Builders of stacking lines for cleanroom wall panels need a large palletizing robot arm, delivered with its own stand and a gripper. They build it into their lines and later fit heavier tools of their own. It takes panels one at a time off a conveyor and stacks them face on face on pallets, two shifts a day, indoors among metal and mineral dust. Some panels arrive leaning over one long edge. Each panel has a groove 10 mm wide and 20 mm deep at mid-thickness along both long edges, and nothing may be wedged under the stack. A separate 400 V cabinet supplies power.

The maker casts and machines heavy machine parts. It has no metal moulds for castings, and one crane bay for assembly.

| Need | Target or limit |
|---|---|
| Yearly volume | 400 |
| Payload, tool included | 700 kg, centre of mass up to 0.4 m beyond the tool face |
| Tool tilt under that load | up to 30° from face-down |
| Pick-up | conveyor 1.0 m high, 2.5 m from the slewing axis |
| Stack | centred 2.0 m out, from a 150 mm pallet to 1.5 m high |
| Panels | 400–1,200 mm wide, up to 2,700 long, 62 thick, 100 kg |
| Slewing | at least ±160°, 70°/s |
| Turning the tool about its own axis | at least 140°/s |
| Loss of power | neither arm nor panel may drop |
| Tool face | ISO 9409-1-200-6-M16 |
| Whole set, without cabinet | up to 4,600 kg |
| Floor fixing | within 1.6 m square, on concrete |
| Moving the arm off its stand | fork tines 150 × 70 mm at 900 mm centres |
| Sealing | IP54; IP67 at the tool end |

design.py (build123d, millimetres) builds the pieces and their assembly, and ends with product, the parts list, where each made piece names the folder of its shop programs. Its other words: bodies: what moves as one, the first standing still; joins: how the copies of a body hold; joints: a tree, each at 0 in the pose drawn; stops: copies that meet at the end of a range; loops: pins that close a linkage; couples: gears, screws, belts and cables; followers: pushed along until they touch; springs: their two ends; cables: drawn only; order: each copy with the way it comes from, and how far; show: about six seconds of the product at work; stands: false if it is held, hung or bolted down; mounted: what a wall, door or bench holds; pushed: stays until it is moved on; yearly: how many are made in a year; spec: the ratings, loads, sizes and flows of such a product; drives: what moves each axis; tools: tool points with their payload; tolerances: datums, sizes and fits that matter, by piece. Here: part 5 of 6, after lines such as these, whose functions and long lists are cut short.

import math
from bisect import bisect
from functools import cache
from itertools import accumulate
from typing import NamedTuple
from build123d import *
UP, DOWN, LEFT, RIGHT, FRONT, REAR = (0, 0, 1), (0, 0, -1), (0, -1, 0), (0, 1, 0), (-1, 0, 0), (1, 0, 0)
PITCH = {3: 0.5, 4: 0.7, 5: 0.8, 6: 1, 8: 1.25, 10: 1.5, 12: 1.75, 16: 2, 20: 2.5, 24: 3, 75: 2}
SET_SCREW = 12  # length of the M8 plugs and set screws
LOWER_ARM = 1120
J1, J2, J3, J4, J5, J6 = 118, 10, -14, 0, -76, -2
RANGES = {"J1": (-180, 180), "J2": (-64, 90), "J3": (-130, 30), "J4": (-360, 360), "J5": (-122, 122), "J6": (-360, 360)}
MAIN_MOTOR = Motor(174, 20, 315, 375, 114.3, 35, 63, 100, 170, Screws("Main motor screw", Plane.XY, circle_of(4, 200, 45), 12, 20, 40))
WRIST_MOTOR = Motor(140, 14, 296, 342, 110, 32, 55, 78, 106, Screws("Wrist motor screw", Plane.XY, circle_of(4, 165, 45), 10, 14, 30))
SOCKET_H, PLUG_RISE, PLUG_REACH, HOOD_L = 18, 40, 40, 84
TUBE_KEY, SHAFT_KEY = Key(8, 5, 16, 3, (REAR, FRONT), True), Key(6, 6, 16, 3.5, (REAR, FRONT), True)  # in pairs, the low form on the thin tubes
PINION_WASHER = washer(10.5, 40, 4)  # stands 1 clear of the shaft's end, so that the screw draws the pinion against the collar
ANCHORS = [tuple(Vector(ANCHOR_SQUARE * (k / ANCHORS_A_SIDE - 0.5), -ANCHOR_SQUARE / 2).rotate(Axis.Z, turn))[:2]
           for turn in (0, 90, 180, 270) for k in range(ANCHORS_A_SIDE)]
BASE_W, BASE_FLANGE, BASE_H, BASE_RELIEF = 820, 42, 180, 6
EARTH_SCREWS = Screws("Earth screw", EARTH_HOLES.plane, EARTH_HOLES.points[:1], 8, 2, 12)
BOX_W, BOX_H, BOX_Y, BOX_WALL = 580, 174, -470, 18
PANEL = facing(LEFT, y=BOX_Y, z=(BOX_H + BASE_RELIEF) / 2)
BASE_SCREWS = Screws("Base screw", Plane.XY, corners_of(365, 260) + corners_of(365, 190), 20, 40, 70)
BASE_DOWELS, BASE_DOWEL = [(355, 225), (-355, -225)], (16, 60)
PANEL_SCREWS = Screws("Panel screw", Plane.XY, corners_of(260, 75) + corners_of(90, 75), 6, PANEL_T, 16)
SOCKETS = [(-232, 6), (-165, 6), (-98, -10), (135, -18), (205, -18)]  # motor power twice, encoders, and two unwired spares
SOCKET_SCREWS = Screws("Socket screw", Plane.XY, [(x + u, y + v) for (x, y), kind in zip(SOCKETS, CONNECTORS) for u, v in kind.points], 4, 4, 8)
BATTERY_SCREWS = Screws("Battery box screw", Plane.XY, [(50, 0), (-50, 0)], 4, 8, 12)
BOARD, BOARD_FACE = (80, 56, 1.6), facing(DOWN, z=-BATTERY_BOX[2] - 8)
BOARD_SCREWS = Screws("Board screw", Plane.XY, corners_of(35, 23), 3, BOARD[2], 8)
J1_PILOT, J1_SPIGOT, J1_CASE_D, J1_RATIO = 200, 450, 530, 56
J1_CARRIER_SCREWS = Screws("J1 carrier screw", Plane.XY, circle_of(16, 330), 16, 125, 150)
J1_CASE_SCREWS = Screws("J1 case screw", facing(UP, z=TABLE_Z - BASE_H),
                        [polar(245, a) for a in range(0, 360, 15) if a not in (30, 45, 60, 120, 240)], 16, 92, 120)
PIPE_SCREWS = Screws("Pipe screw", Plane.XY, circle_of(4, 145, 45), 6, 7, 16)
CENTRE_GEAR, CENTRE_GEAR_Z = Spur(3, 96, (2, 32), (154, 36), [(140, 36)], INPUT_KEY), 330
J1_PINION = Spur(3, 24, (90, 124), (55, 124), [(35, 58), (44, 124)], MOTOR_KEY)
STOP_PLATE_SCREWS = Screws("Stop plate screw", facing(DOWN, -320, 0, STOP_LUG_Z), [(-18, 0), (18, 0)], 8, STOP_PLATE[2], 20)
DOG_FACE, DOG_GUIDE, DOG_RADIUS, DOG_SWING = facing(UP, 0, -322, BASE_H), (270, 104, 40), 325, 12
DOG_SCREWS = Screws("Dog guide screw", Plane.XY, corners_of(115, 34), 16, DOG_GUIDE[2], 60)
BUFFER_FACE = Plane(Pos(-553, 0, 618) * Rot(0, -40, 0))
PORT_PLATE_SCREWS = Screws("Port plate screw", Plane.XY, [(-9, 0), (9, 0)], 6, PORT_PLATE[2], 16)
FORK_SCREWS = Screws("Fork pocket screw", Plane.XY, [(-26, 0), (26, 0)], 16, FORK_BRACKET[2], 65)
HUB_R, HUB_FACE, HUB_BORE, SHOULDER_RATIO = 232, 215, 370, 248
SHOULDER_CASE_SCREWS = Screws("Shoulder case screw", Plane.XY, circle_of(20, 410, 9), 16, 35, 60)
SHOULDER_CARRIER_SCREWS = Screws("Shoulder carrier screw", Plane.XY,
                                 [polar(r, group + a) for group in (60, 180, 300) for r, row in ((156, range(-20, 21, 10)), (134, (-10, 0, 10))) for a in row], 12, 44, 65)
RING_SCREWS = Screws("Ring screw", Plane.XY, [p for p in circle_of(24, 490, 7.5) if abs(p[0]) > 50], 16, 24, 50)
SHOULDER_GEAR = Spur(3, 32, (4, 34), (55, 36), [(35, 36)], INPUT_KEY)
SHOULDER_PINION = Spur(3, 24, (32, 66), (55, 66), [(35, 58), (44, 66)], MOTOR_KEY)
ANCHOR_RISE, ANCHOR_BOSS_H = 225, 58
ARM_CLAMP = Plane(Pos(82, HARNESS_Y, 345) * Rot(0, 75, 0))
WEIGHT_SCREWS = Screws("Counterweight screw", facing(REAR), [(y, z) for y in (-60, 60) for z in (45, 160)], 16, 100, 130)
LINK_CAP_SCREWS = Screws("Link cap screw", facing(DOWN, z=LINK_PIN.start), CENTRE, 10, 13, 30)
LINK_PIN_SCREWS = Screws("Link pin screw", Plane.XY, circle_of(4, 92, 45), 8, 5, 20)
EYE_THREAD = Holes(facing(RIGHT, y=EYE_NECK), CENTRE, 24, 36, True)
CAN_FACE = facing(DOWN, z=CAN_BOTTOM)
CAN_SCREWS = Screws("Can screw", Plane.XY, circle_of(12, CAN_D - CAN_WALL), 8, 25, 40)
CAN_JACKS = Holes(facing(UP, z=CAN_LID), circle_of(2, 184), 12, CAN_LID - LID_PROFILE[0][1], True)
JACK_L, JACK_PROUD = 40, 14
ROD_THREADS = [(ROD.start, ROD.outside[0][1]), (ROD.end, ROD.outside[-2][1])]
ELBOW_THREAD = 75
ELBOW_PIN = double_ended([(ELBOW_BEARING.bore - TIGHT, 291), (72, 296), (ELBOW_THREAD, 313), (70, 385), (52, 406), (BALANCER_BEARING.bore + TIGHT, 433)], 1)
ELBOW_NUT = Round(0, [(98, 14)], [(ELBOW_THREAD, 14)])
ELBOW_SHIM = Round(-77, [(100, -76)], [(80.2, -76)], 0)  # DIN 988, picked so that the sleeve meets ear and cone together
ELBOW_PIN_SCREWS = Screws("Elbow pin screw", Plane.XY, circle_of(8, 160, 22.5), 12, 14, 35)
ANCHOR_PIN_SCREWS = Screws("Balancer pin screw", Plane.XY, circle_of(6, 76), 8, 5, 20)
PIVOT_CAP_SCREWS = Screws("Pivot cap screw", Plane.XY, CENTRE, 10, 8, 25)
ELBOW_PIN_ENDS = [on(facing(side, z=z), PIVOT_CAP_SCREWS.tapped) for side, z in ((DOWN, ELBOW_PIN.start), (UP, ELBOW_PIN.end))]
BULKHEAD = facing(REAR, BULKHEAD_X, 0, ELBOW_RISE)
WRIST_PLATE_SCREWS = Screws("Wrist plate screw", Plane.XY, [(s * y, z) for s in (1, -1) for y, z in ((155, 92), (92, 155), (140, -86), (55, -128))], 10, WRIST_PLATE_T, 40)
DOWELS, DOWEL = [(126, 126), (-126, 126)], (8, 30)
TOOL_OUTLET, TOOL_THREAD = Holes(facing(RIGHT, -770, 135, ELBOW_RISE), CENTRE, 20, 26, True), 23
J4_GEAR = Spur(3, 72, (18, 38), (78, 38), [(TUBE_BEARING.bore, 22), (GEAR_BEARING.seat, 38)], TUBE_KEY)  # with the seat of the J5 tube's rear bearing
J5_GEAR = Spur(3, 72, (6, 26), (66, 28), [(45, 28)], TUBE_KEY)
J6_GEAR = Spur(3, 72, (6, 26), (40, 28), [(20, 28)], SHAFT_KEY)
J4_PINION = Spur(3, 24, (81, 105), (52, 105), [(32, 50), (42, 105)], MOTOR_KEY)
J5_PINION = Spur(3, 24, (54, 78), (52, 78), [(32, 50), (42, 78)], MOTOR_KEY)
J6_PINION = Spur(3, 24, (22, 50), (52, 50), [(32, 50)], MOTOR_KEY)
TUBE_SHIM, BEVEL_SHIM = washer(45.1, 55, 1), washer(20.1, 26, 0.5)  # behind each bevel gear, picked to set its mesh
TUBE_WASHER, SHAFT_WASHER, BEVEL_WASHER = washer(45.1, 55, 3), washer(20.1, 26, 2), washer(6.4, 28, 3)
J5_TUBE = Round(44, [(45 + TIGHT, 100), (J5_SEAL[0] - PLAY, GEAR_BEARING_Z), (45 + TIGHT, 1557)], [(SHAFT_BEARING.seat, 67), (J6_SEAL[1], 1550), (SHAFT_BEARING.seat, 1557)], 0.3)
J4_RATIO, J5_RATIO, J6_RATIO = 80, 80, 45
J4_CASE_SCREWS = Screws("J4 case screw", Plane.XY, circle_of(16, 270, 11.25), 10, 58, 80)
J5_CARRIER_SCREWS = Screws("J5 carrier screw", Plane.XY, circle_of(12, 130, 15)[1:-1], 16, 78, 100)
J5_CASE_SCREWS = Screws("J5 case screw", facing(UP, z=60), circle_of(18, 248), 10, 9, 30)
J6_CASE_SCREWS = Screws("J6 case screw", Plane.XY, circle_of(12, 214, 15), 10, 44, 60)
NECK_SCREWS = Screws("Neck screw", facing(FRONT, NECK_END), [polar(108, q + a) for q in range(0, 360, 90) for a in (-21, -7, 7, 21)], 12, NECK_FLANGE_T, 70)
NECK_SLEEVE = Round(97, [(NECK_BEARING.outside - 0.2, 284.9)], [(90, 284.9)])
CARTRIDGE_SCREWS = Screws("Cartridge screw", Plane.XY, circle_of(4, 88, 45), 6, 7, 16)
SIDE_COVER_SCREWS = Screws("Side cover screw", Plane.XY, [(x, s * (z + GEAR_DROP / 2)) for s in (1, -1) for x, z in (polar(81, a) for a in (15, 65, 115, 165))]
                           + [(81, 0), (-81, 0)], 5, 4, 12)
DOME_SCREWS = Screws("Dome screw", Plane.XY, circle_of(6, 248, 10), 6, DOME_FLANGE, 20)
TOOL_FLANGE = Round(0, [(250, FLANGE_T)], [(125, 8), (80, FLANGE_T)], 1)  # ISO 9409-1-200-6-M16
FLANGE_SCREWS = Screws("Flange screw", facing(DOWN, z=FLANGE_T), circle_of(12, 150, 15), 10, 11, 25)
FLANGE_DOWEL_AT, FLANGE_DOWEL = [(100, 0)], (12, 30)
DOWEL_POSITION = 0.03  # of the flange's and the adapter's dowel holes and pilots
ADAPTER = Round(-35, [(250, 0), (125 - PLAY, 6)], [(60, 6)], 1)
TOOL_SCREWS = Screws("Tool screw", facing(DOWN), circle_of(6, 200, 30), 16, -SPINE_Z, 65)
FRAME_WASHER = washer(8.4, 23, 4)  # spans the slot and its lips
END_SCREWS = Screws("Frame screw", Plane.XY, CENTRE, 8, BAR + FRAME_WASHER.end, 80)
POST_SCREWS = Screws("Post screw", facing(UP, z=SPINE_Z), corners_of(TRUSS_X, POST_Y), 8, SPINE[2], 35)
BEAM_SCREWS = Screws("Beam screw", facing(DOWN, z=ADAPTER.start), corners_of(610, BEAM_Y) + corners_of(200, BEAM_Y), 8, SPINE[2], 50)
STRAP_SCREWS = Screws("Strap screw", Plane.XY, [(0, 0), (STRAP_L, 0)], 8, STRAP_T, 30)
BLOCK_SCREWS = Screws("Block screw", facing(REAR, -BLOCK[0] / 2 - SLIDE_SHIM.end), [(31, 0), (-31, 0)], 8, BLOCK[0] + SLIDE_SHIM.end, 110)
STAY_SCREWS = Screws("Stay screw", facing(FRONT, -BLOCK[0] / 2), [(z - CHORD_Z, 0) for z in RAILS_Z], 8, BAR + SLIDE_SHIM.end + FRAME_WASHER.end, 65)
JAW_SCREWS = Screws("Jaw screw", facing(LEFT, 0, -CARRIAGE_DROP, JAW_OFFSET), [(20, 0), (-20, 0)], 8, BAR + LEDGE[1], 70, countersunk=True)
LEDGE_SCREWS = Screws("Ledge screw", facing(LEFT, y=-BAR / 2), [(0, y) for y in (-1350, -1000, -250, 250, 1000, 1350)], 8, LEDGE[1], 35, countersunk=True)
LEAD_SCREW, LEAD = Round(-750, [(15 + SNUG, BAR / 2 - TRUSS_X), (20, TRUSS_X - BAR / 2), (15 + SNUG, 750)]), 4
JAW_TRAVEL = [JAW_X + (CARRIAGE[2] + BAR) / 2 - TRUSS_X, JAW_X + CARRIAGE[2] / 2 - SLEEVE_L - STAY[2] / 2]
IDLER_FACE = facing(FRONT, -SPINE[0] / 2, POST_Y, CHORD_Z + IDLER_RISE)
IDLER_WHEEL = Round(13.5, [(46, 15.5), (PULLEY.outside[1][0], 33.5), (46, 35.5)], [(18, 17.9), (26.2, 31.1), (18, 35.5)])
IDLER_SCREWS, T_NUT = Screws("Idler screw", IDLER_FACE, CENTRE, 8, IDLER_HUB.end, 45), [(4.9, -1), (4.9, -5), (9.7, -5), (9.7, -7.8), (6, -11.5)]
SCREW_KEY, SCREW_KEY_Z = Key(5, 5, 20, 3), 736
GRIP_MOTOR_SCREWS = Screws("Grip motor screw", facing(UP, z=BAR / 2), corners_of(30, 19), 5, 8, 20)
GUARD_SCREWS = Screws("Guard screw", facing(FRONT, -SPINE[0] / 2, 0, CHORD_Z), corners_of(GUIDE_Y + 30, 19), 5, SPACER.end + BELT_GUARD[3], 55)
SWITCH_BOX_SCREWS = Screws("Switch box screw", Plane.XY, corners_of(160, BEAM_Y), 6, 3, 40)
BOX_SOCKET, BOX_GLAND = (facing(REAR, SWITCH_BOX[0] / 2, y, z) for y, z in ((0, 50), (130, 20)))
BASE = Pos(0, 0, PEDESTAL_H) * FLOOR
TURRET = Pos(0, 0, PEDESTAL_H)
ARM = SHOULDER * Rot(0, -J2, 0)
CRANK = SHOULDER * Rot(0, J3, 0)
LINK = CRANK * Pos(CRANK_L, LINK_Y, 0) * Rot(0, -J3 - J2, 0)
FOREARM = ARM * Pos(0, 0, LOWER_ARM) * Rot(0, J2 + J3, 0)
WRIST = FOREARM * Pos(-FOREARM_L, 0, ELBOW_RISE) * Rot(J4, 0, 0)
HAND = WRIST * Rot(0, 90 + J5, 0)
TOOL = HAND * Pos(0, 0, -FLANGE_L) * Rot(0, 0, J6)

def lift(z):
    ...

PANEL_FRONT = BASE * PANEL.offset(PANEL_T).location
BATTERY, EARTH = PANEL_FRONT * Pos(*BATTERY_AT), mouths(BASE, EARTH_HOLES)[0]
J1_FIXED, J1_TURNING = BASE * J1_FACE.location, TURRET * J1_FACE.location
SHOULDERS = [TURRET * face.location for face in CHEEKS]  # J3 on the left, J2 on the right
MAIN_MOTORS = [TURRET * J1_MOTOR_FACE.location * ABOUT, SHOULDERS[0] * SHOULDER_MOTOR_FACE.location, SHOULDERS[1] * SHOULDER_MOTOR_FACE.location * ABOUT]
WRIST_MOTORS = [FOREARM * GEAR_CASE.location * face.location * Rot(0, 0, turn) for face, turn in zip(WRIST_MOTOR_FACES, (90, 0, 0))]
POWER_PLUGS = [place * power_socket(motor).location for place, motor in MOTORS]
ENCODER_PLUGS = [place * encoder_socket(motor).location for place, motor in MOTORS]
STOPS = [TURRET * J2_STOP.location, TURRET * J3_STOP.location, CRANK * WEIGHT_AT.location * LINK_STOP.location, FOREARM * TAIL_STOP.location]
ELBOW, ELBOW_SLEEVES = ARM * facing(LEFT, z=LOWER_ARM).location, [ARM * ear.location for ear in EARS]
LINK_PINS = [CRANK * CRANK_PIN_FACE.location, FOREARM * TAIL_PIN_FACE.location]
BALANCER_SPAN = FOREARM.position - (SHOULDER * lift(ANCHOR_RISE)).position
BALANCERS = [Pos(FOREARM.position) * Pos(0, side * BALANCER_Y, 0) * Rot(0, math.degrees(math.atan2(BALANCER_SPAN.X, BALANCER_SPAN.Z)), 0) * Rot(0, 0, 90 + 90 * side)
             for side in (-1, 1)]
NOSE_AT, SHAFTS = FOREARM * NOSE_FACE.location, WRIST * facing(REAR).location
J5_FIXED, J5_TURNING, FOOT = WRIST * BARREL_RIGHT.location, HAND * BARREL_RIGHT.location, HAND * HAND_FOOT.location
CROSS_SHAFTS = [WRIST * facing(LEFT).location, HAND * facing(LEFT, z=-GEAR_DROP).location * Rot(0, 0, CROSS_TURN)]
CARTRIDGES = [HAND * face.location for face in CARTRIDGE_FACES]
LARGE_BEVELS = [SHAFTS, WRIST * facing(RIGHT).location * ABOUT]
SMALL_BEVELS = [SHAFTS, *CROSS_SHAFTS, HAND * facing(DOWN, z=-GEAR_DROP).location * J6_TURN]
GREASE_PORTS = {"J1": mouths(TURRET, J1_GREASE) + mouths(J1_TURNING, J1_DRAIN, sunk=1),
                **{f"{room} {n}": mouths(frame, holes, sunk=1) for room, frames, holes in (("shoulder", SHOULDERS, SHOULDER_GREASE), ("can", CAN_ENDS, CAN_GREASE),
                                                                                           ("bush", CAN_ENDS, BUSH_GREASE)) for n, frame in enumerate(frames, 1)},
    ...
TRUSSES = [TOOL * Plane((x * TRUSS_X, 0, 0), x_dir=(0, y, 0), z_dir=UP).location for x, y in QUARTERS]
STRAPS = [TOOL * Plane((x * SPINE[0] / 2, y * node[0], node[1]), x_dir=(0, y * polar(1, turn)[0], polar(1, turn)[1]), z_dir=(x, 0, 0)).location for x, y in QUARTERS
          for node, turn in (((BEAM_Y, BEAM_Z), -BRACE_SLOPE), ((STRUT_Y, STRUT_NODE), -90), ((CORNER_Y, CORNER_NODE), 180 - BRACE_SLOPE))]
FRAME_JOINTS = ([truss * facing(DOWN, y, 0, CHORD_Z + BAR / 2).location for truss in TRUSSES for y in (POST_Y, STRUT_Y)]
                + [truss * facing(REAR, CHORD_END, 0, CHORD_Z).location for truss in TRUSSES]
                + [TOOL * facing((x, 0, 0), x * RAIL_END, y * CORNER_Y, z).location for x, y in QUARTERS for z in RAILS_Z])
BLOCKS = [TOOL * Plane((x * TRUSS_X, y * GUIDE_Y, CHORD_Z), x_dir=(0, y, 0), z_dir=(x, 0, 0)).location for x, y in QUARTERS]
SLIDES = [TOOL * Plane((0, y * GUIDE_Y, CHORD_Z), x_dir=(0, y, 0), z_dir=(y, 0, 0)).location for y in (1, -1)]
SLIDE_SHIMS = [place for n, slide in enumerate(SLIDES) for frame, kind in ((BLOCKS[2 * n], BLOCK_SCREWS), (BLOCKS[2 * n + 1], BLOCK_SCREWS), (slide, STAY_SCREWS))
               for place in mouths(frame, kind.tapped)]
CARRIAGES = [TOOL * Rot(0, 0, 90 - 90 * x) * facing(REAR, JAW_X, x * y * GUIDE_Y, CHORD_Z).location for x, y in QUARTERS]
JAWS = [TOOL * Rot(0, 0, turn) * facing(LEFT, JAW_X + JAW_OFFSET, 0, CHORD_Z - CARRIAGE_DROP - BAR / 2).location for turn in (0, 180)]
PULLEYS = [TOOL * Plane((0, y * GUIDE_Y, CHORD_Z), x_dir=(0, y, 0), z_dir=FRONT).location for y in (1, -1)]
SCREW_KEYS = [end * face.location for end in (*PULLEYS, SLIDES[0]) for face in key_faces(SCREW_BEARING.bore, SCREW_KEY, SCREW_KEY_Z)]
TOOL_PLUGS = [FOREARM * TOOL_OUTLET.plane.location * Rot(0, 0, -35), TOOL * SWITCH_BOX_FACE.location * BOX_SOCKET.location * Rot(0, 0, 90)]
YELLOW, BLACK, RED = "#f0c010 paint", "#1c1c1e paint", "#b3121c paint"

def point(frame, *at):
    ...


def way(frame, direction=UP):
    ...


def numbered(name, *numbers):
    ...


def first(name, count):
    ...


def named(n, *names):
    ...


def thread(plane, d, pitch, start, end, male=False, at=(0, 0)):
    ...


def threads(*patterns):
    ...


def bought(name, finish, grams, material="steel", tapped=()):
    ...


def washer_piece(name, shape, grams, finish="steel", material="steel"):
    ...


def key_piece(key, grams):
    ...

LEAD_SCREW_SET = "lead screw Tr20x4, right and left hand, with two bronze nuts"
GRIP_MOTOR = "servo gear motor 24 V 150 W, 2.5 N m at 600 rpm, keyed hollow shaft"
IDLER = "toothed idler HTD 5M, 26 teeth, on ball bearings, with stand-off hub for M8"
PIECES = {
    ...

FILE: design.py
    "Jack screw": {"bought": f"ISO4026 M{CAN_JACKS.d}x{JACK_L}", "finish": YELLOW},
    "Jack nut": {"bought": f"ISO4032 M{CAN_JACKS.d}", "finish": YELLOW},
    "Elbow nut": bought("shaft nut KMK 15, M75 x 2, with locking insert", "blackened steel", 330, tapped=[thread(Plane.XY, ELBOW_THREAD, PITCH[ELBOW_THREAD], 0, ELBOW_NUT.end)]),
    "Plate dowel": {"bought": "ISO2338 {}x{}".format(*DOWEL)},
    "Base dowel": {"bought": "ISO2338 {}x{}".format(*BASE_DOWEL)},
    "Carrier dowel": {"bought": "ISO2338 {}x{}".format(*DOWEL)},
    "Flange dowel": {"bought": "ISO2338 {}x{}".format(*FLANGE_DOWEL)},
    "Spine dowel": {"bought": "ISO2338 {}x{}".format(*FLANGE_DOWEL)},
    "Grease plug": {"bought": f"ISO4026 M8x{SET_SCREW}", "finish": "blackened steel"},
    "Pinion washer": washer_piece("shaft end washer", PINION_WASHER, 37),
    "Circlip": bought("retaining ring DIN 472 80 x 2.5", "blackened steel", 22, "spring steel"),
    "Elbow shim": washer_piece("shim ring DIN 988", ELBOW_SHIM, 22),
    "Tube shim": washer_piece("shim ring DIN 988", TUBE_SHIM, 6),
    "Bevel shim": washer_piece("shim ring DIN 988", BEVEL_SHIM, 1),
    "Tube washer": washer_piece("support washer DIN 988", TUBE_WASHER, 18),
    "Shaft washer": washer_piece("support washer DIN 988", SHAFT_WASHER, 3),
    "Bevel washer": washer_piece("shaft end washer", BEVEL_WASHER, 14),
    "Slide shim": bought("laminated peel shim washer 8.4 x 20 x 1", "stainless steel", 2, "stainless steel 304"),
    "Frame washer": washer_piece("hardened washer DIN 6340", FRAME_WASHER, 11, "blackened steel"),
    "Earth lug": bought("crimp cable lug 16 mm2, M8", "zinc steel", 9, "copper"),
    "Set screw": {"bought": f"ISO4026 M8x{SET_SCREW}"},
    "Tube key": key_piece(TUBE_KEY, 5),
    "Shaft key": key_piece(SHAFT_KEY, 4),
    "Screw key": key_piece(SCREW_KEY, 4),
    "Guide shaft": bought("hardened precision shaft 25 h6 x 1425", "blackened steel", 5480),
    "Slide bush": bought("sealed linear ball bush KH2540-PP, 25 x 35 x 40", "steel", 66),
    "Lead screw": bought(LEAD_SCREW_SET, "blackened steel", 3100),
    "Lead nut": bought(LEAD_SCREW_SET, "bronze", 320, "phosphor bronze"),
    "Pulley": bought("timing pulley HTD 5M, 26 teeth, bore 15 with keyway", "aluminium", 90, "aluminium"),
    "Belt": bought("timing belt HTD 5M x 15, 2800 long", "black rubber", 160, "rubber CR"),
    "Idler hub": bought(IDLER, "steel", 90),
    "Idler wheel": bought(IDLER, "aluminium", 55, "aluminium"),
    "Idler nut": bought("T-slot nut M8 for slot 10", "zinc steel", 20, tapped=[thread(Plane.XY, 8, PITCH[8], T_NUT[0][1], T_NUT[-1][1])]),
    "Guard spacer": bought("spacer sleeve 10 x 5.5 x 44", "aluminium", 7, "aluminium"),
    "Grip motor case": bought(GRIP_MOTOR, BLACK, 1700),
    "Grip motor output": bought(GRIP_MOTOR, "steel", 130),
    "Switch box": bought("switch box with 24 V servo driver and main switch", "#c9cac6 paint", 7500, tapped=[thread(BOX_SOCKET, TOOL_THREAD, 1, SOCKET_H, 2, True)]),
}
PIECES["Balancer rod"]["threads"] = [thread(Plane.XY, 24, PITCH[24], *ends, True) for ends in ROD_THREADS]
PIECES["Elbow pin"]["threads"] = [*threads(*ELBOW_PIN_ENDS), *(thread(Plane.XY, d, PITCH[d], start, end, True)
                                                              for (_, start), (d, end) in zip(ELBOW_PIN.outside, ELBOW_PIN.outside[1:]) if d == ELBOW_THREAD)]
PIECES["Rod eye"]["threads"] = threads(EYE_THREAD)
for painted in (CAN_SCREWS, SIDE_COVER_SCREWS):
    PIECES[painted.name]["finish"] = YELLOW


def motor_unit(kind, n):
    return named(n, *(f"{kind} motor {part}" for part in ("stator", "rotor", "brake", "encoder", "cap")))


def motor_housings(kind):
    return [copy for part in ("stator", "brake", "encoder", "cap", "O-ring") for copy in first(f"{kind} motor {part}", 3)]


def reducer_unit(axis, n=1):
    return named(n, *(f"{axis} reducer {part}" for part in ("carrier", "case", "input")))


def rings(place, n=1):
    return named(n, f"{place} bearing inner", f"{place} bearing outer")


def plugs(*rooms):
    every = [room for room, ports in GREASE_PORTS.items() for _ in ports]
    return [f"Grease plug-{n}" for n, room in enumerate(every, 1) if room in rooms]


def small_bevel(n):
    return named(n, "Bevel shim", "Small bevel gear", "Bevel washer", "Bevel screw")


SIDES = ((1, "left"), (2, "right"))
BODIES = {
    "base": ["Base-1"],
    "stop dog": ["Stop dog-1"],
    "turret": [*named(1, "Turret", "J1 reducer case", "J1 O-ring", "Centre bearing outer", "Pipe seal", "Stop plate", "Shoulder buffer"), *motor_housings("Main"),
               *(copy for n, _ in SIDES for copy in named(n, "Fork pocket", "Shoulder reducer carrier", "Shoulder carrier O-ring", "Shoulder plate", "Cheek grommet",
                                                          "Port plate", "Balancer pin", "Boss plug")),
               *first("Fork bracket", 4), *first("Stop buffer", 2), "Harness clamp-1", *first("Power plug", 3), *first("Encoder plug", 3), *plugs("J1", "shoulder 1", "shoulder 2"),
               *numbered("Balancer bearing inner", 3, 4), *numbered("Pivot cap", 3, 4), *PIVOT_CAP_SCREWS.copies(2, 3),
               *J1_CASE_SCREWS.copies(), *STOP_PLATE_SCREWS.copies(), *FORK_SCREWS.copies(0, 1, 2, 3), *MAIN_MOTOR.screws.copies(0, 1, 2),
               *SHOULDER_CARRIER_SCREWS.copies(0, 1), *RING_SCREWS.copies(0, 1), *ANCHOR_PIN_SCREWS.copies(0, 1), *PORT_PLATE_SCREWS.copies(0, 1)],
    "J1 input": named(1, "J1 reducer input", "Centre gear", "Centre bearing inner"),
    "J1 rotor": named(1, "Main motor rotor", "J1 pinion", "Pinion washer", "Pinion screw"),

    "lower arm": [*named(1, "Lower arm", "Hub bearing inner", "Arm clamp", "Elbow pin", "Elbow spacer"), *named(2, "Shoulder reducer case", "Shoulder case O-ring", "Harness clamp"),
                  *(copy for n, _ in SIDES for copy in named(n, "Elbow sleeve", "Elbow nut", "Elbow shim", "Elbow bearing inner", "Balancer bearing inner", "Pivot cap")),
                  *SHOULDER_CASE_SCREWS.copies(1), *ELBOW_PIN_SCREWS.copies(0, 1), *PIVOT_CAP_SCREWS.copies(0, 1)],
    "J2 input": named(2, "Shoulder reducer input", "Shoulder gear"),
    "J2 rotor": ["Main motor rotor-3", "Shoulder pinion-2", "Pinion washer-3", "Pinion screw-3"],
    "crank": [*named(1, "Crank", "Hub bearing outer", "Shoulder reducer case", "Shoulder case O-ring", "Counterweight", "Link pin", "Link spacer", "Link cap"),
              *first("Crank buffer", 2), "Stop buffer-3",
              *numbered("Link bearing inner", 1, 2), *SHOULDER_CASE_SCREWS.copies(0), *WEIGHT_SCREWS.copies(), *LINK_PIN_SCREWS.copies(0), *LINK_CAP_SCREWS.copies(0)],
    "J3 input": named(1, "Shoulder reducer input", "Shoulder gear"),
    "J3 rotor": ["Main motor rotor-2", "Shoulder pinion-1", "Pinion washer-2", "Pinion screw-2"],
    "link": ["Link-1", *first("Link bearing outer", 4), *first("Link seal", 4)],
    **{f"{side} can": named(n, "Balancer can", "Can lid", "Can lug", "Can liner", "Can end", "Guide bush", "Rod wiper", "Balancer spring", "Inner spring", "Balancer bearing outer", "Circlip")
       + CAN_SCREWS.copies(n - 1) + numbered("Jack screw", 2 * n - 1, 2 * n) + numbered("Jack nut", 2 * n - 1, 2 * n) + plugs(f"bush {n}", f"can {n}") for n, side in SIDES},
    **{f"{side} rod": named(n, "Balancer rod", "Spring plate", "Rod nut", "Jam nut", "Rod eye", "Eye pin") + named(n + 2, "Balancer bearing outer", "Circlip") for n, side in SIDES},
    "forearm": [*named(1, "Forearm", "Forearm grommet", "Tool socket", "Tool plug", "Wrist motor plate", "Tube bearing outer", "J4 reducer case", "Wrist O-ring"),
                "Stop buffer-4", *motor_housings("Wrist"),
                *first("Elbow bearing outer", 2), *first("Elbow seal", 2), *first("Spacer seal", 2), *first("Plate dowel", 2), *named(2, "Link pin", "Link spacer", "Link cap"),
                *first("J4 tube seal", 2), *plugs("elbow", "bulkhead", "nose wall", "gear case", "J4"),
                *numbered("Link bearing inner", 3, 4), *numbered("Air port", 3, 4), *numbered("Power plug", 4, 5, 6), *numbered("Encoder plug", 4, 5, 6),
                *LINK_PIN_SCREWS.copies(1), *LINK_CAP_SCREWS.copies(1), *WRIST_PLATE_SCREWS.copies(), *WRIST_MOTOR.screws.copies(0, 1, 2), *J4_CASE_SCREWS.copies()],
    "J4 tube": [*named(1, "J4 drive tube", "J4 gear", "Tube bearing inner", "Gear bearing outer", "J4 reducer input", "J5 tube seal"), *first("Tube key", 4)],
    **{f"J{n + 3} rotor": [f"Wrist motor rotor-{n}", f"J{n + 3} pinion-1", *named(n + 3, "Pinion washer", "Pinion screw")] for n in (1, 2, 3)},
    "wrist": [*named(1, "Wrist body", "J4 reducer carrier", "Neck sleeve", "Neck bearing outer", "J5 reducer carrier", "Tilt bearing outer", "Tilt seal",
                     "Neck O-ring", "Barrel O-ring"), "J5 tube seal-2", *plugs("J5"), *NECK_SCREWS.copies(), *J5_CARRIER_SCREWS.copies()],
    "J5 tube": [*named(1, "J5 drive tube", "J5 gear", "Neck bearing inner", "Gear bearing inner", "Needle bearing outer", "Large bevel gear", "Tube washer", "Steady bush"),
                *numbered("Tube key", 5, 6, 7, 8), *numbered("Tube shim", 1, 3), *first("Shaft bearing outer", 2), *first("J6 shaft seal", 2)],
    "J5 input": ["J5 reducer input-1", "Tube shim-2", *numbered("Tube key", 9, 10), "Large bevel gear-2"],
    "J6 shaft": [*named(1, "J6 drive shaft", "J6 gear", "Needle bearing inner"), *small_bevel(1), *first("Shaft key", 4), *first("Shaft washer", 2), *first("Shaft bearing inner", 2)],
    "hand": [*named(1, "Tilting housing", "J5 reducer case", "Dome cover", "Dome O-ring", "Tilt bearing inner", "Side cover", "J6 reducer case", "J6 O-ring", "Lead clamp"), "Wrist O-ring-2",
             *first("Bearing cartridge", 2), *first("Cartridge O-ring", 2), *first("Cross bearing outer", 4), *plugs("side gears", "J6"),
             *J5_CASE_SCREWS.copies(), *DOME_SCREWS.copies(), *CARTRIDGE_SCREWS.copies(0, 1), *SIDE_COVER_SCREWS.copies(), *J6_CASE_SCREWS.copies()],
    **{f"{level} cross shaft": [*named(n, "Cross shaft", "Side gear"), *small_bevel(n + 1), *numbered("Cross bearing inner", 2 * n - 1, 2 * n),
                                *numbered("Shaft key", *range(4 * n + 1, 4 * n + 5))] for n, level in ((1, "upper"), (2, "lower"))},
    "J6 input": ["J6 reducer input-1", *small_bevel(4), *numbered("Shaft key", 13, 14)],
    "flange": [*named(1, "Tool flange", "J6 reducer carrier", "Carrier dowel", "Gripper adapter", "Flange dowel", "Spine plate", "Belt", "Belt guard", "Grip motor case", "Switch box"),
               "Tool plug-2", *named(1, "Idler nut", "Idler hub", "Idler screw"),
               *(copy for n in (1, 2) for copy in named(n, "Top beam", "Truss chord", "Shaft stay", "Spine dowel")),
               *(copy for n in (1, 2, 3, 4) for copy in named(n, "Truss post", "Truss strut", "Corner post", "Truss brace", "Side rail", "End block", "Guide shaft",
                                                              "Screw bearing outer", "Guard spacer")),
               *first("Joining plate", len(STRAPS)), *first("Set screw", 8), *END_SCREWS.copies(*range(len(FRAME_JOINTS))), *STRAP_SCREWS.copies(*range(len(STRAPS))),
               *BLOCK_SCREWS.copies(0, 1, 2, 3), *STAY_SCREWS.copies(0, 1), *first("Frame washer", len(FRAME_JOINTS) + 4), *first("Slide shim", len(SLIDE_SHIMS)),
               *(copy for kind in (FLANGE_SCREWS, TOOL_SCREWS, BEAM_SCREWS, POST_SCREWS, GUARD_SCREWS, GRIP_MOTOR_SCREWS, SWITCH_BOX_SCREWS) for copy in kind.copies())],
    "right screw": [*named(1, "Lead screw", "Pulley", "Grip motor output"), *numbered("Screw bearing inner", 1, 2), *numbered("Screw key", 1, 3)],
    "left screw": [*named(2, "Lead screw", "Pulley", "Screw key"), *numbered("Screw bearing inner", 3, 4)],
    "idler": ["Idler wheel-1"],
    **{f"{end} jaw": [*named(n, "Jaw bar", "Jaw ledge"), *LEDGE_SCREWS.copies(n - 1),
                      *(copy for k in quarters for copy in named(k, "Carriage", "Lead nut") + numbered("Bush sleeve", 2 * k - 1, 2 * k)
                        + numbered("Slide bush", *range(4 * k - 3, 4 * k + 1)) + JAW_SCREWS.copies(k - 1))]
       for n, end, quarters in ((1, "rear", (1, 4)), (2, "front", (2, 3)))},
}

BEARING_FITS = [("Tube", 1, "J4 drive tube-1", "Forearm-1"),
                ("Needle", 1, "J6 drive shaft-1", "J5 drive tube-1"), ("Gear", 1, "J5 drive tube-1", "J4 gear-1"),
                *(("Shaft", n, "J6 drive shaft-1", "J5 drive tube-1") for n in (1, 2)),
                *(("Balancer", n, "Elbow pin-1", f"Can lug-{n}") for n in (1, 2)), *(("Balancer", n + 2, f"Balancer pin-{n}", f"Rod eye-{n}") for n in (1, 2)),
                *(fit for n in (1, 2, 3, 4) for fit in (("Link", n, f"Link pin-{(n + 1) // 2}", "Link-1"),
                                                        ("Cross", n, f"Cross shaft-{(n + 1) // 2}", f"Bearing cartridge-{(n + 1) // 2}"),
                                                        ("Screw", n, f"Lead screw-{(n + 1) // 2}", f"End block-{n}")))]
# Most outer rings have an N7 fit, which may come out just free, and stand against a shoulder; grommets grip by their rubber
# The neck bearing's outer ring and the inner rings of tilt and hub bearing slide, so that wrist, cartridge and crank draw off; the centre bearing's outer ring floats.
# The elbow's cones slide on their pin and are clamped.
PRESSED = [
    named(1, "Neck bearing inner", "J5 drive tube"), named(1, "Tilt bearing outer", "Wrist body"), named(1, "Tilt seal", "Wrist body"), named(1, "Hub bearing outer", "Crank"),
    *([ring, seat] for place, n, *seats in BEARING_FITS for ring, seat in zip(rings(place, n), seats)),
    named(1, "Centre gear", "J1 reducer input"), named(1, "Centre bearing inner", "J1 reducer input"), named(1, "Pipe seal", "Turret"),
    named(1, "J1 pinion", "Main motor rotor"), *([f"Shoulder pinion-{n}", f"Main motor rotor-{n + 1}"] for n in (1, 2)),
    *([f"J{n + 3} pinion-1", f"Wrist motor rotor-{n}"] for n in (1, 2, 3)),
    named(1, "J4 gear", "J4 drive tube"), named(1, "J5 gear", "J5 drive tube"), named(1, "J6 gear", "J6 drive shaft"),
    named(1, "Large bevel gear", "J5 drive tube"), ["Large bevel gear-2", "J5 reducer input-1"],
    named(1, "Small bevel gear", "J6 drive shaft"), ["Small bevel gear-4", "J6 reducer input-1"],
    named(1, "Forearm grommet", "Forearm"), named(1, "J5 tube seal", "J4 drive tube"), ["J5 tube seal-2", "J4 reducer carrier-1"],
    named(1, "Flange dowel", "Gripper adapter"), named(1, "Carrier dowel", "J6 reducer carrier"),
    *(pair for n in (1, 2) for pair in (
        named(n, "Shoulder gear", "Shoulder reducer input"), named(n, "Balancer pin", "Shoulder plate"),
        named(n, "Boss plug", "Shoulder plate"), named(n, "Guide bush", "Can end"), [f"Cheek grommet-{n}", "Turret-1"], [f"Elbow seal-{n}", "Forearm-1"],
        *([copy, "Forearm-1"] for copy in named(n, "Elbow bearing outer", "Spacer seal", "J4 tube seal")), [f"J6 shaft seal-{n}", "J5 drive tube-1"],
        named(n, "Eye pin", "Rod eye"), named(n, "Rod wiper", "Guide bush"), [f"Pipe bush-{n}", "Cable pipe-1"],
        [f"Base dowel-{n}", "Pedestal top-1"], [f"Spine dowel-{n}", "Gripper adapter-1"],
        [f"Plate dowel-{n}", "Forearm-1"], named(n, "Pulley", "Lead screw"), named(n, "Side gear", "Cross shaft"), [f"Small bevel gear-{n + 1}", f"Cross shaft-{n}"])),
    *(pair for n in (1, 2, 3, 4) for pair in ([f"Link seal-{n}", "Link-1"], named(n, "Lead nut", "Carriage"))),
    *([f"Bush sleeve-{n}", f"Carriage-{(n + 1) // 2}"] for n in range(1, 9)), *([f"Slide bush-{n}", f"Bush sleeve-{(n + 1) // 2}"] for n in range(1, 17)),
]
SNAPPED = [pair for n, _ in SIDES for pair in (named(n, "Circlip", "Can lug"), (f"Circlip-{n + 2}", f"Rod eye-{n}"))]
# The flat joints of the two gear rooms are screwed, and closed with anaerobic flange sealant, not glue
SEALED = [named(1, "Wrist motor plate", "Forearm"), named(1, "Side cover", "Tilting housing")]
BONDED = [named(1, "Steady bush", "J5 drive tube")]
WELDED = [  # MAG: fillet welds, but for the full-penetration weld of lid and can
    *([f"Pedestal wall-{n}", other] for n in (1, 2, 3, 4) for other in ("Floor plate-1", "Pedestal top-1", f"Pedestal wall-{n % 4 + 1}")),
    *([f"Fork bracket-{n}", f"Fork pocket-{2 - n % 2}"] for n in (1, 2, 3, 4)),
    *(named(n, "Can lid", other) for n in (1, 2) for other in ("Balancer can", "Can lug")),
]


def held_to_place(shape, *dowels):
    """The position tolerance of a flange's pilots and dowel holes."""
    pilots = [{"at": [0, 0, end - 3], "d": d} for d, end in (shape.outside[1:] or shape.inside)]
    holes = [{"at": [x, y, (shape.start + shape.end) / 2]} for x, y in dowels]
    return {"features": [{**feature, "position": DOWEL_POSITION} for feature in pilots + holes]}


# Pieces that share two dowels are clamped together for reaming, and stay a pair. The tool flange must fit any reducer and any tool
TOLERANCES = {"together": [["Base", "Pedestal top"], ["Forearm", "Wrist motor plate"], ["Gripper adapter", "Spine plate"]],
              "Tool flange": held_to_place(TOOL_FLANGE, *FLANGE_DOWEL_AT), "Gripper adapter": held_to_place(ADAPTER, *FLANGE_DOWEL_AT)}

POSE = {"J1": J1, "J2": J2, "J3": J3, "J4": J4, "J5": J5, "J6": J6}


def hinge(name, carrier, frame, axis=UP, moves=None):
    joint = {"name": name, "type": "hinge", "on": carrier, "moves": moves or name, "at": point(frame), "axis": way(frame, axis)}
    return {**joint, "range": [end - POSE[name] for end in RANGES[name]]} if name in RANGES else joint


def balancer_stroke(lean):
    return math.hypot(LOWER_ARM * math.sin(math.radians(lean)), LOWER_ARM * math.cos(math.radians(lean)) - ANCHOR_RISE) - BALANCER_SPAN.length


JOINTS = [
    hinge("J1", "base", J1_TURNING * lift(65), moves="turret"),
    hinge("J2", "turret", ARM * Pos(0, HUB_FACE, 0), LEFT, "lower arm"),
    hinge("J3", "turret", CRANK * Pos(0, -HUB_FACE, 0), RIGHT, "crank"),
    hinge("elbow", "lower arm", FOREARM, RIGHT, "forearm"),
    hinge("link", "crank", LINK, RIGHT),
    hinge("J4", "forearm", NOSE_AT * lift(35), DOWN, "wrist"),
    hinge("J5", "wrist", WRIST, RIGHT, "hand"),
    hinge("J6", "hand", FOOT * lift(35), DOWN, "flange"),
    hinge("J1 input", "turret", TURRET * lift(CENTRE_GEAR_Z)),
    hinge("J3 input", "turret", SHOULDERS[0]),
    hinge("J2 input", "turret", SHOULDERS[1]),
    *(hinge(f"{axis} rotor", "turret", place) for axis, place in zip(("J1", "J3", "J2"), MAIN_MOTORS)),
    *(hinge(f"{axis} rotor", "forearm", place) for axis, place in zip(("J4", "J5", "J6"), WRIST_MOTORS)),
    hinge("J4 tube", "forearm", FOREARM * BULKHEAD.location),
    # The J5 tube runs in the wrist and the J4 gear, and the J6 shaft in the J5 tube; both are hinged on the wrist
    hinge("J5 tube", "wrist", SHAFTS * lift(NECK_SLEEVE.start)),
    hinge("J6 shaft", "wrist", SHAFTS * lift(J5_TUBE.start)),
    hinge("J5 input", "hand", J5_FIXED),
    hinge("upper cross shaft", "hand", CARTRIDGES[0]),
    hinge("lower cross shaft", "hand", CARTRIDGES[1]),
    hinge("J6 input", "hand", FOOT),
    *(hinge(f"{side} can", "lower arm", BALANCERS[n - 1], RIGHT) for n, side in SIDES),
    *({**hinge(f"{side} rod", f"{side} can", BALANCERS[n - 1] * CAN_FACE.location), "type": "slide", "range": [balancer_stroke(0) - 1, balancer_stroke(RANGES["J2"][1]) + 1]}
      for n, side in SIDES),
    {**hinge("grip", "flange", CARRIAGES[0], DOWN, "rear jaw"), "type": "slide", "range": JAW_TRAVEL},
    {**hinge("front jaw", "flange", CARRIAGES[1], DOWN), "type": "slide", "range": JAW_TRAVEL},
    hinge("right screw", "flange", PULLEYS[0]),
    hinge("left screw", "flange", PULLEYS[1]),
    hinge("idler", "flange", TOOL * IDLER_FACE.location * lift(IDLER_WHEEL.start)),
    # The dog lies where the turret's lug last left it
    {**hinge("stop dog", "base", BASE * Pos(0, 0, BASE_H)), "range": [-2 * DOG_SWING, 0]},
]


def geared(follower, driver, ratio, *between, **more):
    return {"follows": follower, "drive": driver, "ratio": ratio, "between": list(between), **more}


# J1: 224:1. J2 and J3: 331:1. J4 and J5: 240:1. J6: 135:1.
# The J5 motor also turns with J4, and the J6 motor and shaft with J4 and J5, as the controller adds them; a couple names one driver
COUPLES = [
    geared("J1 input", "J1", -J1_RATIO, "J1 reducer input-1", "J1 reducer carrier-1", unit=True),
    geared("J1 rotor", "J1 input", -CENTRE_GEAR.teeth / J1_PINION.teeth, "J1 pinion-1", "Centre gear-1"),
    *(couple for n, axis in ((1, "J3"), (2, "J2")) for couple in (
        geared(f"{axis} input", axis, SHOULDER_RATIO, *named(n, "Shoulder reducer input", "Shoulder reducer case"), unit=True),
        geared(f"{axis} rotor", f"{axis} input", -SHOULDER_GEAR.teeth / SHOULDER_PINION.teeth, *named(n, "Shoulder pinion", "Shoulder gear")))),
    geared("J4 tube", "J4", J4_RATIO, "J4 reducer input-1", "J4 reducer carrier-1", unit=True),
    geared("J4 rotor", "J4 tube", -J4_GEAR.teeth / J4_PINION.teeth, "J4 pinion-1", "J4 gear-1"),
    geared("J5 input", "J5", -J5_RATIO - 1, "J5 reducer input-1", "J5 reducer carrier-1", unit=True),
    geared("J5 tube", "J5", J5_RATIO, "Large bevel gear-1", "Large bevel gear-2"),
    geared("J5 rotor", "J5 tube", -J5_GEAR.teeth / J5_PINION.teeth, "J5 pinion-1", "J5 gear-1"),
    geared("J6 input", "J6", -J6_RATIO, "J6 reducer input-1", "J6 reducer carrier-1", unit=True),
    geared("lower cross shaft", "J6 input", -1, "Small bevel gear-3", "Small bevel gear-4"),
    geared("upper cross shaft", "lower cross shaft", -1, "Side gear-1", "Side gear-2"),
    geared("J6 shaft", "upper cross shaft", -1, "Small bevel gear-1", "Small bevel gear-2"),
    geared("J6 rotor", "J6 shaft", -J6_GEAR.teeth / J6_PINION.teeth, "J6 pinion-1", "J6 gear-1"),
    geared("right screw", "grip", 360 / LEAD, "Lead screw-1", "Lead nut-1", unit=True),
    geared("front jaw", "right screw", LEAD / 360, "Lead nut-2", "Lead screw-1", unit=True),
    {"follows": "left screw", "drive": "right screw", "between": ["Pulley-2", "Pulley-1"], "belt": "Belt-1"},
    {"follows": "idler", "drive": "right screw", "between": ["Idler wheel-1", "Pulley-1"], "belt": "Belt-1"},
]


def put(copies, frame=TURRET, travel=100, direction=UP):
    return {"put": [copies] if isinstance(copies, str) else copies, "from": way(frame, direction), "travel": travel}


def fasten(kind, frame, *sets):
    return put(kind.copies(*sets), frame * kind.plane.location, kind.length + 5)


def group(name, start, *steps):
    return {"group": name, "steps": [{"put": [start] if isinstance(start, str) else start}, *steps]}


def plug_steps(*rooms):
    return [put(copy, port, 30) for room in rooms for copy, port in zip(plugs(room), GREASE_PORTS[room])]


def mount_motor(kind, motor, n, place, pinion, plug):
    name = f"{kind} motor {n}"
    return [group(name, motor_unit(kind, n), put(pinion, place, 80, DOWN), *(put(copy, place, 100, DOWN) for copy in named(plug, "Pinion washer", "Pinion screw")),
                  put(f"{kind} motor O-ring-{n}", place, 140, DOWN)),
            put(f"@{name}", place, 150), fasten(motor.screws, place, n - 1),
            put(f"Power plug-{plug}", POWER_PLUGS[plug - 1], 20), put(f"Encoder plug-{plug}", ENCODER_PLUGS[plug - 1], 20)]


def shoulder_steps(n):
    side = SHOULDERS[n - 1]
    return [group(f"shoulder reducer {n}", named(n, "Shoulder reducer carrier", "Shoulder reducer case"), put(f"Shoulder case O-ring-{n}", side, 100, DOWN),
                  put(f"Shoulder carrier O-ring-{n}", side, 60)),
            put(f"@shoulder reducer {n}", side, 220), fasten(SHOULDER_CASE_SCREWS, side, n - 1),
            # The reducer's input shaft is supplied separately, and stands on the press table while its gear goes on.
            group(f"shoulder gear {n}", f"Shoulder reducer input-{n}", put(f"Shoulder gear-{n}", side, 50)), put(f"@shoulder gear {n}", side, 200),
            put(f"Shoulder plate-{n}", side), fasten(RING_SCREWS, side, n - 1), fasten(SHOULDER_CARRIER_SCREWS, side, n - 1),
            put(named(n, "Balancer pin", "Boss plug", "Cheek grommet", "Port plate"), side), fasten(ANCHOR_PIN_SCREWS, side, n - 1), fasten(PORT_PLATE_SCREWS, side, n - 1),
            *plug_steps(f"shoulder {n}"), *mount_motor("Main", MAIN_MOTOR, n + 1, MAIN_MOTORS[n], f"Shoulder pinion-{n}", n + 1),
            group(f"fork pocket {n}", f"Fork pocket-{n}", put(numbered("Fork bracket", n, n + 2), side, 50, DOWN)),
            put(f"@fork pocket {n}", side), fasten(FORK_SCREWS, side, n - 1, n + 1)]


def balancer_steps(n):
    """The press holds the plate down while its nuts go on. The jack screws then draw the eyes out from 891 to the pins' distance, and are backed off once the caps are on."""
    can, out, jacks = BALANCERS[n - 1], ELBOW_SLEEVES[n - 1], (2 * n - 1, 2 * n)
    return [group(f"can {n}", f"Balancer can-{n}", put(f"Can lid-{n}", can), put(f"Can lug-{n}", can), put(rings("Balancer", n), out), put(f"Circlip-{n}", out),
                  put(f"Can liner-{n}", can, 620, DOWN), put(numbered("Jack screw", *jacks), can, 50), put(numbered("Jack nut", *jacks), can, 30)),
            group(f"rod {n}", f"Balancer rod-{n}", put(f"Rod eye-{n}", can, 50, DOWN), put(f"Eye pin-{n}", out, 60), put(rings("Balancer", n + 2), out), put(f"Circlip-{n + 2}", out)),
            group(f"balancer {n}", f"Can end-{n}", put(f"Guide bush-{n}", can, 160, DOWN), put(f"Rod wiper-{n}", can, 20, DOWN), *plug_steps(f"bush {n}", f"can {n}"),
                  put(f"@rod {n}", can, 700, DOWN), put(named(n, "Balancer spring", "Inner spring"), can, 660), put(f"Spring plate-{n}", can),
                  put(f"Rod nut-{n}", can), put(f"Jam nut-{n}", can), put(f"@can {n}", can, 650), fasten(CAN_SCREWS, can * CAN_FACE.location, n - 1)),
            put(f"@balancer {n}", out, 200), put(numbered("Pivot cap", n, n + 2), out), fasten(PIVOT_CAP_SCREWS, out, n - 1, n + 1)]


def link_steps(side, *ends):
    return [*(put(rings("Link", n), LINK, direction=side) for n in ends), put(numbered("Link seal", *ends), LINK, direction=side)]


def key_steps(shaft, *pairs, name="Shaft key"):
    return [put([f"{name}-{2 * pair + k - 1}" for pair in pairs], shaft, 40, side) for k, side in enumerate(SHAFT_KEY.sides)]


def bevel_steps(n, *keys):
    shim, *others = (put(copy, SMALL_BEVELS[n - 1], 40, DOWN) for copy in small_bevel(n))
    return [shim, *keys, *others]


def cartridge_steps(n):
    shaft = CROSS_SHAFTS[n - 1]
    return [group(f"cartridge {n}", f"Bearing cartridge-{n}", put(f"Cartridge O-ring-{n}", shaft, 90, DOWN),
                  put(rings("Cross", 2 * n - 1), shaft, 40, DOWN), put(f"Cross shaft-{n}", shaft, 140),
                  put(rings("Cross", 2 * n), shaft, 50), *bevel_steps(n + 1, *key_steps(shaft, 2 * n + 1, 2 * n + 2))),
            put(f"@cartridge {n}", shaft, 160), fasten(CARTRIDGE_SCREWS, shaft, n - 1), put(f"Side gear-{n}", shaft, 40)]


def frame_screws(frame, *joints):
    return [put([f"Frame washer-{k + 1}" for k in joints], frame, 20), fasten(END_SCREWS, frame, *joints)]


def slide_steps(n):
    ends, slide = (2 * n - 1, 2 * n), SLIDES[n - 1]
    steps = [put(f"Shaft stay-{n}", slide, 800), *(put(f"Lead nut-{k}", BLOCKS[k - 1], 200) for k in ends)]
    for k in ends:
        block = BLOCKS[k - 1]
        steps += [group(f"carriage {k}", f"Carriage-{k}", put(numbered("Bush sleeve", 2 * k - 1, 2 * k), block, 60, DOWN),
                        put(numbered("Slide bush", 4 * k - 3, 4 * k - 1), block, 50), put(numbered("Slide bush", 4 * k - 2, 4 * k), block, 50, DOWN)),
                  put(f"@carriage {k}", block, 200), put(rings("Screw", k), block), put(f"End block-{k}", block)]
    return [group(f"slide {n}", f"Lead screw-{n}", *steps, put(numbered("Guide shaft", *ends), slide, 1450), put(numbered("Set screw", *range(4 * n - 3, 4 * n + 1)), slide, 40, REAR)),
            put(numbered("Slide shim", *range(6 * n - 5, 6 * n + 1)), slide, 20, REAR),
            put(f"@slide {n}", slide, 100, REAR), fasten(BLOCK_SCREWS, slide, *(k - 1 for k in ends)),
            put([f"Frame washer-{len(FRAME_JOINTS) + k}" for k in ends], slide, 20, FRONT), fasten(STAY_SCREWS, slide, n - 1)]


def truss_steps(n):
    truss, block = TRUSSES[n - 1], BLOCKS[n - 1]
    return [put(f"Corner post-{n}", truss, 60, REAR), *frame_screws(FRAME_JOINTS[7 + n], 7 + n), put(f"Truss brace-{n}", block, 60),
            put(numbered("Joining plate", 3 * n - 2, 3 * n - 1, 3 * n), block, 20), fasten(STRAP_SCREWS, block, 3 * n - 3, 3 * n - 2, 3 * n - 1)]


ORDER = [
    {"put": ["Floor plate-1"]}, *(put(wall) for wall in first("Pedestal wall", 4)), put("Pedestal top-1"), put(first("Anchor", len(ANCHORS))),
    group("base", "Base-1", put("Base clamp-1", direction=DOWN)), put("@base"), put(first("Base dowel", 2)), fasten(BASE_SCREWS, BASE), put(first("Eyebolt", 4)),
    put("Stop dog-1"), put("Dog guide-1", travel=130), fasten(DOG_SCREWS, BASE), put(["Pipe O-ring-1", "Base O-ring-1"]),
    group("pipe", "Cable pipe-1", put("Pipe bush-1", direction=DOWN), put("Pipe bush-2")), put("@pipe"), fasten(PIPE_SCREWS, BASE),
    put(named(1, "J1 reducer carrier", "J1 reducer case"), travel=280), fasten(J1_CARRIER_SCREWS, BASE), put("J1 O-ring-1", travel=140),
    # The reducer's input sleeve is supplied separately, and stands on the press table while gear and inner ring go on.
    group("centre gear", "J1 reducer input-1", put("Centre gear-1"), put(rings("Centre"))), put("@centre gear", travel=200),
    group("turret", "Turret-1", put("Pipe seal-1", TURRET, 160, DOWN), put("Stop plate-1", direction=DOWN), fasten(STOP_PLATE_SCREWS, TURRET),
          put("Shoulder buffer-1", TURRET * BUFFER_FACE.location, 30), put("Stop buffer-1", STOPS[0], 30), put(["Stop buffer-2", "Harness clamp-1"], travel=30)),
    put("@turret", travel=200), fasten(J1_CASE_SCREWS, TURRET), *plug_steps("J1"),
    *mount_motor("Main", MAIN_MOTOR, 1, MAIN_MOTORS[0], "J1 pinion-1", 1),

    group("crank", "Crank-1", put(rings("Hub"), ARM, 60, RIGHT)),
    group("arm and crank", "Lower arm-1", put("Arm clamp-1", ARM * ARM_CLAMP.location, 30), put("Harness clamp-2", ARM, 30, LEFT),
          put("@crank", ARM, 250, LEFT)),
    put("@arm and crank", travel=600), *shoulder_steps(1), *shoulder_steps(2),

    # The shafts go through their seals behind a fitting cone, which covers keyseats and shoulders.
    group("J4 tube", "J4 drive tube-1", put("J5 tube seal-1", NOSE_AT, 20), put(rings("Tube"), SHAFTS), *key_steps(SHAFTS, 1, 2, name="Tube key"), put("J4 gear-1", SHAFTS)),

    group("inner shafts", "J5 drive tube-1", put("Steady bush-1", SHAFTS, 780), put("J6 shaft seal-1", NOSE_AT, 40),
          put(rings("Shaft", 1), SHAFTS, 30, DOWN), put(rings("Needle"), SHAFTS, 30, DOWN),
          put("J6 drive shaft-1", SHAFTS, 1570), put("J6 shaft seal-2", SHAFTS), put(rings("Shaft", 2), SHAFTS),
          put(rings("Gear"), SHAFTS), put(["Tube shim-3", "Shaft washer-2"], SHAFTS), *key_steps(SHAFTS, 4, name="Tube key"), *key_steps(SHAFTS, 2),
          put("J5 gear-1", SHAFTS), put("J6 gear-1", SHAFTS)),
    group("J4 reducer", reducer_unit("J4"), put("Wrist O-ring-1", SHAFTS), put("J5 tube seal-2", NOSE_AT, 20)),
    group("forearm", "Forearm-1", *(put(f"Spacer seal-{n}", ELBOW_SLEEVES[n - 1]) for n in (1, 2)), put("Elbow spacer-1", ELBOW, 300),
          *(put(copies, ELBOW_SLEEVES[n - 1]) for n in (1, 2) for copies in (rings("Elbow", n), f"Elbow shim-{n}", f"Elbow seal-{n}")), *plug_steps("elbow"),
          put(["J4 tube seal-1", *plugs("nose wall")], NOSE_AT), put("J4 tube seal-2", SHAFTS, 160),
          put(["Forearm grommet-1", *first("Plate dowel", 2), *plugs("bulkhead")], SHAFTS, 130), put("Stop buffer-4", STOPS[3], 30)),
    put("@forearm", ARM, 260),
    *(step for n in (1, 2) for step in (put(f"Elbow sleeve-{n}", ELBOW_SLEEVES[n - 1]), fasten(ELBOW_PIN_SCREWS, ELBOW_SLEEVES[n - 1], n - 1))),
    put("Elbow pin-1", ELBOW, 750), *(put(f"Elbow nut-{n}", ELBOW_SLEEVES[n - 1], 150) for n in (1, 2)),
    group("link", "Link-1", *link_steps(LEFT, 1, 3), put(first("Link spacer", 2), LINK, direction=RIGHT), *link_steps(RIGHT, 2, 4)),
    put("@link", CRANK, 300, (1, 0, 1)),
    *(step for n, pin in enumerate(LINK_PINS, 1) for step in (put(f"Link pin-{n}", pin, 140), fasten(LINK_PIN_SCREWS, pin, n - 1),
                                                              put(f"Link cap-{n}", pin, 80, DOWN), fasten(LINK_CAP_SCREWS, pin, n - 1))),
    put("@J4 tube", SHAFTS, 1260), put("@J4 reducer", NOSE_AT), fasten(J4_CASE_SCREWS, NOSE_AT),
    # The neck bearing is drawn on by its inner ring, with the tube backed at its open rear end.
    put("@inner shafts", SHAFTS, 1600), put("Neck sleeve-1", NOSE_AT, 280), put("Tube washer-1", NOSE_AT), put(rings("Neck"), NOSE_AT),
    put(["Tube shim-1", "Shaft washer-1"], NOSE_AT), *key_steps(SHAFTS, 3, name="Tube key"), *bevel_steps(1, *key_steps(SHAFTS, 1), put("Large bevel gear-1", NOSE_AT)),
    put(["Tool socket-1", *numbered("Air port", 3, 4)], FOREARM, 40, RIGHT),
    put("Wrist motor plate-1", SHAFTS, 40), fasten(WRIST_PLATE_SCREWS, SHAFTS), *plug_steps("gear case", "J4"),
    *(step for n in (1, 2, 3) for step in mount_motor("Wrist", WRIST_MOTOR, n, WRIST_MOTORS[n - 1], f"J{n + 3} pinion-1", n + 3)),

    put("Neck O-ring-1", NOSE_AT, 300), put("Wrist body-1", NOSE_AT, 300), fasten(NECK_SCREWS, WRIST),
    put(rings("Tilt"), WRIST, 40, LEFT), put("Tilt seal-1", WRIST, 40, LEFT), *plug_steps("J5"),
    put("Tilting housing-1", HAND, 300, FRONT), *cartridge_steps(1), *cartridge_steps(2),
    put("Side cover-1", CARTRIDGES[0]), fasten(SIDE_COVER_SCREWS, CARTRIDGES[0]),
    group("J5 reducer", reducer_unit("J5"), put("Tube shim-2", J5_FIXED, 50, DOWN), *key_steps(LARGE_BEVELS[1], 5, name="Tube key"),
          put("Large bevel gear-2", J5_FIXED, 50, DOWN), put(["Wrist O-ring-2", "Barrel O-ring-1"], J5_FIXED, 120, DOWN)),
    put("@J5 reducer", J5_FIXED, 130), fasten(J5_CARRIER_SCREWS, J5_FIXED), fasten(J5_CASE_SCREWS, J5_FIXED),
    put("Dome O-ring-1", J5_FIXED), put("Dome cover-1", J5_FIXED), fasten(DOME_SCREWS, J5_FIXED), put("Lead clamp-1", J5_FIXED, 30),
    group("J6 reducer", reducer_unit("J6"), *bevel_steps(4, *key_steps(SMALL_BEVELS[3], 7)), put("J6 O-ring-1", HAND)),
    put("@J6 reducer", FOOT), fasten(J6_CASE_SCREWS, FOOT), put("Carrier dowel-1", FOOT), put("Tool flange-1", FOOT), fasten(FLANGE_SCREWS, TOOL), *plug_steps("side gears", "J6"),

    put(first("Crank buffer", 2), CRANK, 20), put("Counterweight-1", CRANK, 60, REAR), fasten(WEIGHT_SCREWS, CRANK), put("Stop buffer-3", STOPS[2], 30),
    *balancer_steps(1), *balancer_steps(2),
    group("panel", "Connector panel-1", put(["Main power socket-1", "Wrist power socket-1", *first("Panel socket", 3), *first("Air port", 2), "Battery box-1"], PANEL_FRONT),
          fasten(SOCKET_SCREWS, PANEL_FRONT), put(first("Cell", 4), PANEL_FRONT), put("Battery lid-1", PANEL_FRONT), fasten(BATTERY_SCREWS, PANEL_FRONT),
          put(["Backup board-1", *first("Air port nut", 2)], PANEL_FRONT, 30, DOWN), fasten(BOARD_SCREWS, BATTERY * BOARD_FACE.location)),
    put("@panel", PANEL_FRONT, 120), fasten(PANEL_SCREWS, PANEL_FRONT), put(named(1, "Main power plug", "Wrist power plug", "Panel plug"), PANEL_FRONT),
    put("Earth lug-1", travel=20), fasten(EARTH_SCREWS, BASE),

    group("gripper", "Spine plate-1", put(first("Top beam", 2), TOOL), fasten(BEAM_SCREWS, TOOL), put(first("Truss post", 4), FOOT), fasten(POST_SCREWS, TOOL),
          put("Idler nut-1", FOOT, 120), put(named(1, "Idler hub", "Idler wheel"), PULLEYS[0]), fasten(IDLER_SCREWS, TOOL),
          put(first("Truss chord", 2), FOOT), put(first("Truss strut", 4), TOOL), *frame_screws(FOOT, *range(8)),
          *(step for n in (1, 2, 3, 4) for step in truss_steps(n)),
          *(put(numbered("Side rail", 2 * n - 1, 2 * n), SLIDES[n - 1], 60, REAR) for n in (1, 2)),
          *(step for k, block in enumerate(BLOCKS) for step in frame_screws(block, 12 + 2 * k, 13 + 2 * k)),
          put("Gripper adapter-1", TOOL), put(first("Spine dowel", 2), FOOT), put("Flange dowel-1", TOOL), put("Switch box-1", TOOL), fasten(SWITCH_BOX_SCREWS, TOOL)),
    put("@gripper", FOOT, 200), fasten(TOOL_SCREWS, TOOL), *slide_steps(1), *slide_steps(2),
    put(first("Jaw bar", 2), FOOT), put(first("Jaw ledge", 2), FOOT), fasten(JAW_SCREWS, CARRIAGES[0], 0, 1, 2, 3), fasten(LEDGE_SCREWS, JAWS[0], 0, 1),
    *(put(f"Screw key-{n}", place, 20) for n, place in enumerate(SCREW_KEYS, 1)),
    put(first("Pulley", 2), PULLEYS[0]), {"put": ["Belt-1"], "in_place": "wound"}, put(first("Guard spacer", 4), PULLEYS[0]), put("Belt guard-1", PULLEYS[0]),
    fasten(GUARD_SCREWS, TOOL), put(["Grip motor case-1", "Grip motor output-1"], BLOCKS[0]), fasten(GRIP_MOTOR_SCREWS, BLOCKS[0]),
    *(put(f"Tool plug-{n}", place, 20) for n, place in enumerate(TOOL_PLUGS, 1)),
]


def corners(body, frame, *places):
    return [(body, (frame * Pos(*at)).position) for at in places]


def beside(route, offset):
    """A route that keeps that offset from another through all its corners."""
    points = [route[0][1] + offset]
    runs = [(b - a).normalized() for (_, a), (_, b) in zip(route, route[1:])]
    for (_, corner), run, onward in zip(route[1:], runs, runs[1:] + runs[-1:]):
        points.append(points[-1] + run * ((corner - points[-1]).dot(run + onward) / run.dot(run + onward)))
    return [(body, p) for (body, _), p in zip(route, points)]


def cable(d, route, finish="black rubber"):
    """A cable along a route, with each corner bent as widely as its two runs allow."""
    runs = [b - a for (_, a), (_, b) in zip(route, route[1:])]
    turns = [0, *(math.tan(math.radians(a.get_angle(b)) / 2) + 0.01 for a, b in zip(runs, runs[1:])), 0]
    radii = [0.96 * run.length / (a + b) for run, a, b in zip(runs, turns, turns[1:])]
    through = [(*route[0], runs[0])]
    for k, (body, corner) in enumerate(route[1:-1]):
        leg = min(radii[k], radii[k + 1], 15 * d) * turns[k + 1]
        through += [(body, corner - runs[k].normalized() * leg, runs[k]), (body, corner + runs[k + 1].normalized() * leg, runs[k + 1])]
    through.append((*route[-1], runs[-1]))
    return {"d": d, "finish": finish, "through": [[body, [round(v, 2) for v in p], [round(v, 4) for v in run.normalized()]] for body, p, run in through]}


def from_socket(n, lane):
    """From the back of a panel socket into the base's duct."""
    x, z = SOCKETS[n][0], PANEL.origin.Z + SOCKETS[n][1] + lane[1]
    return corners("base", BASE, (x + lane[0], BOX_Y + 12, z), (x + lane[0], -385, z))
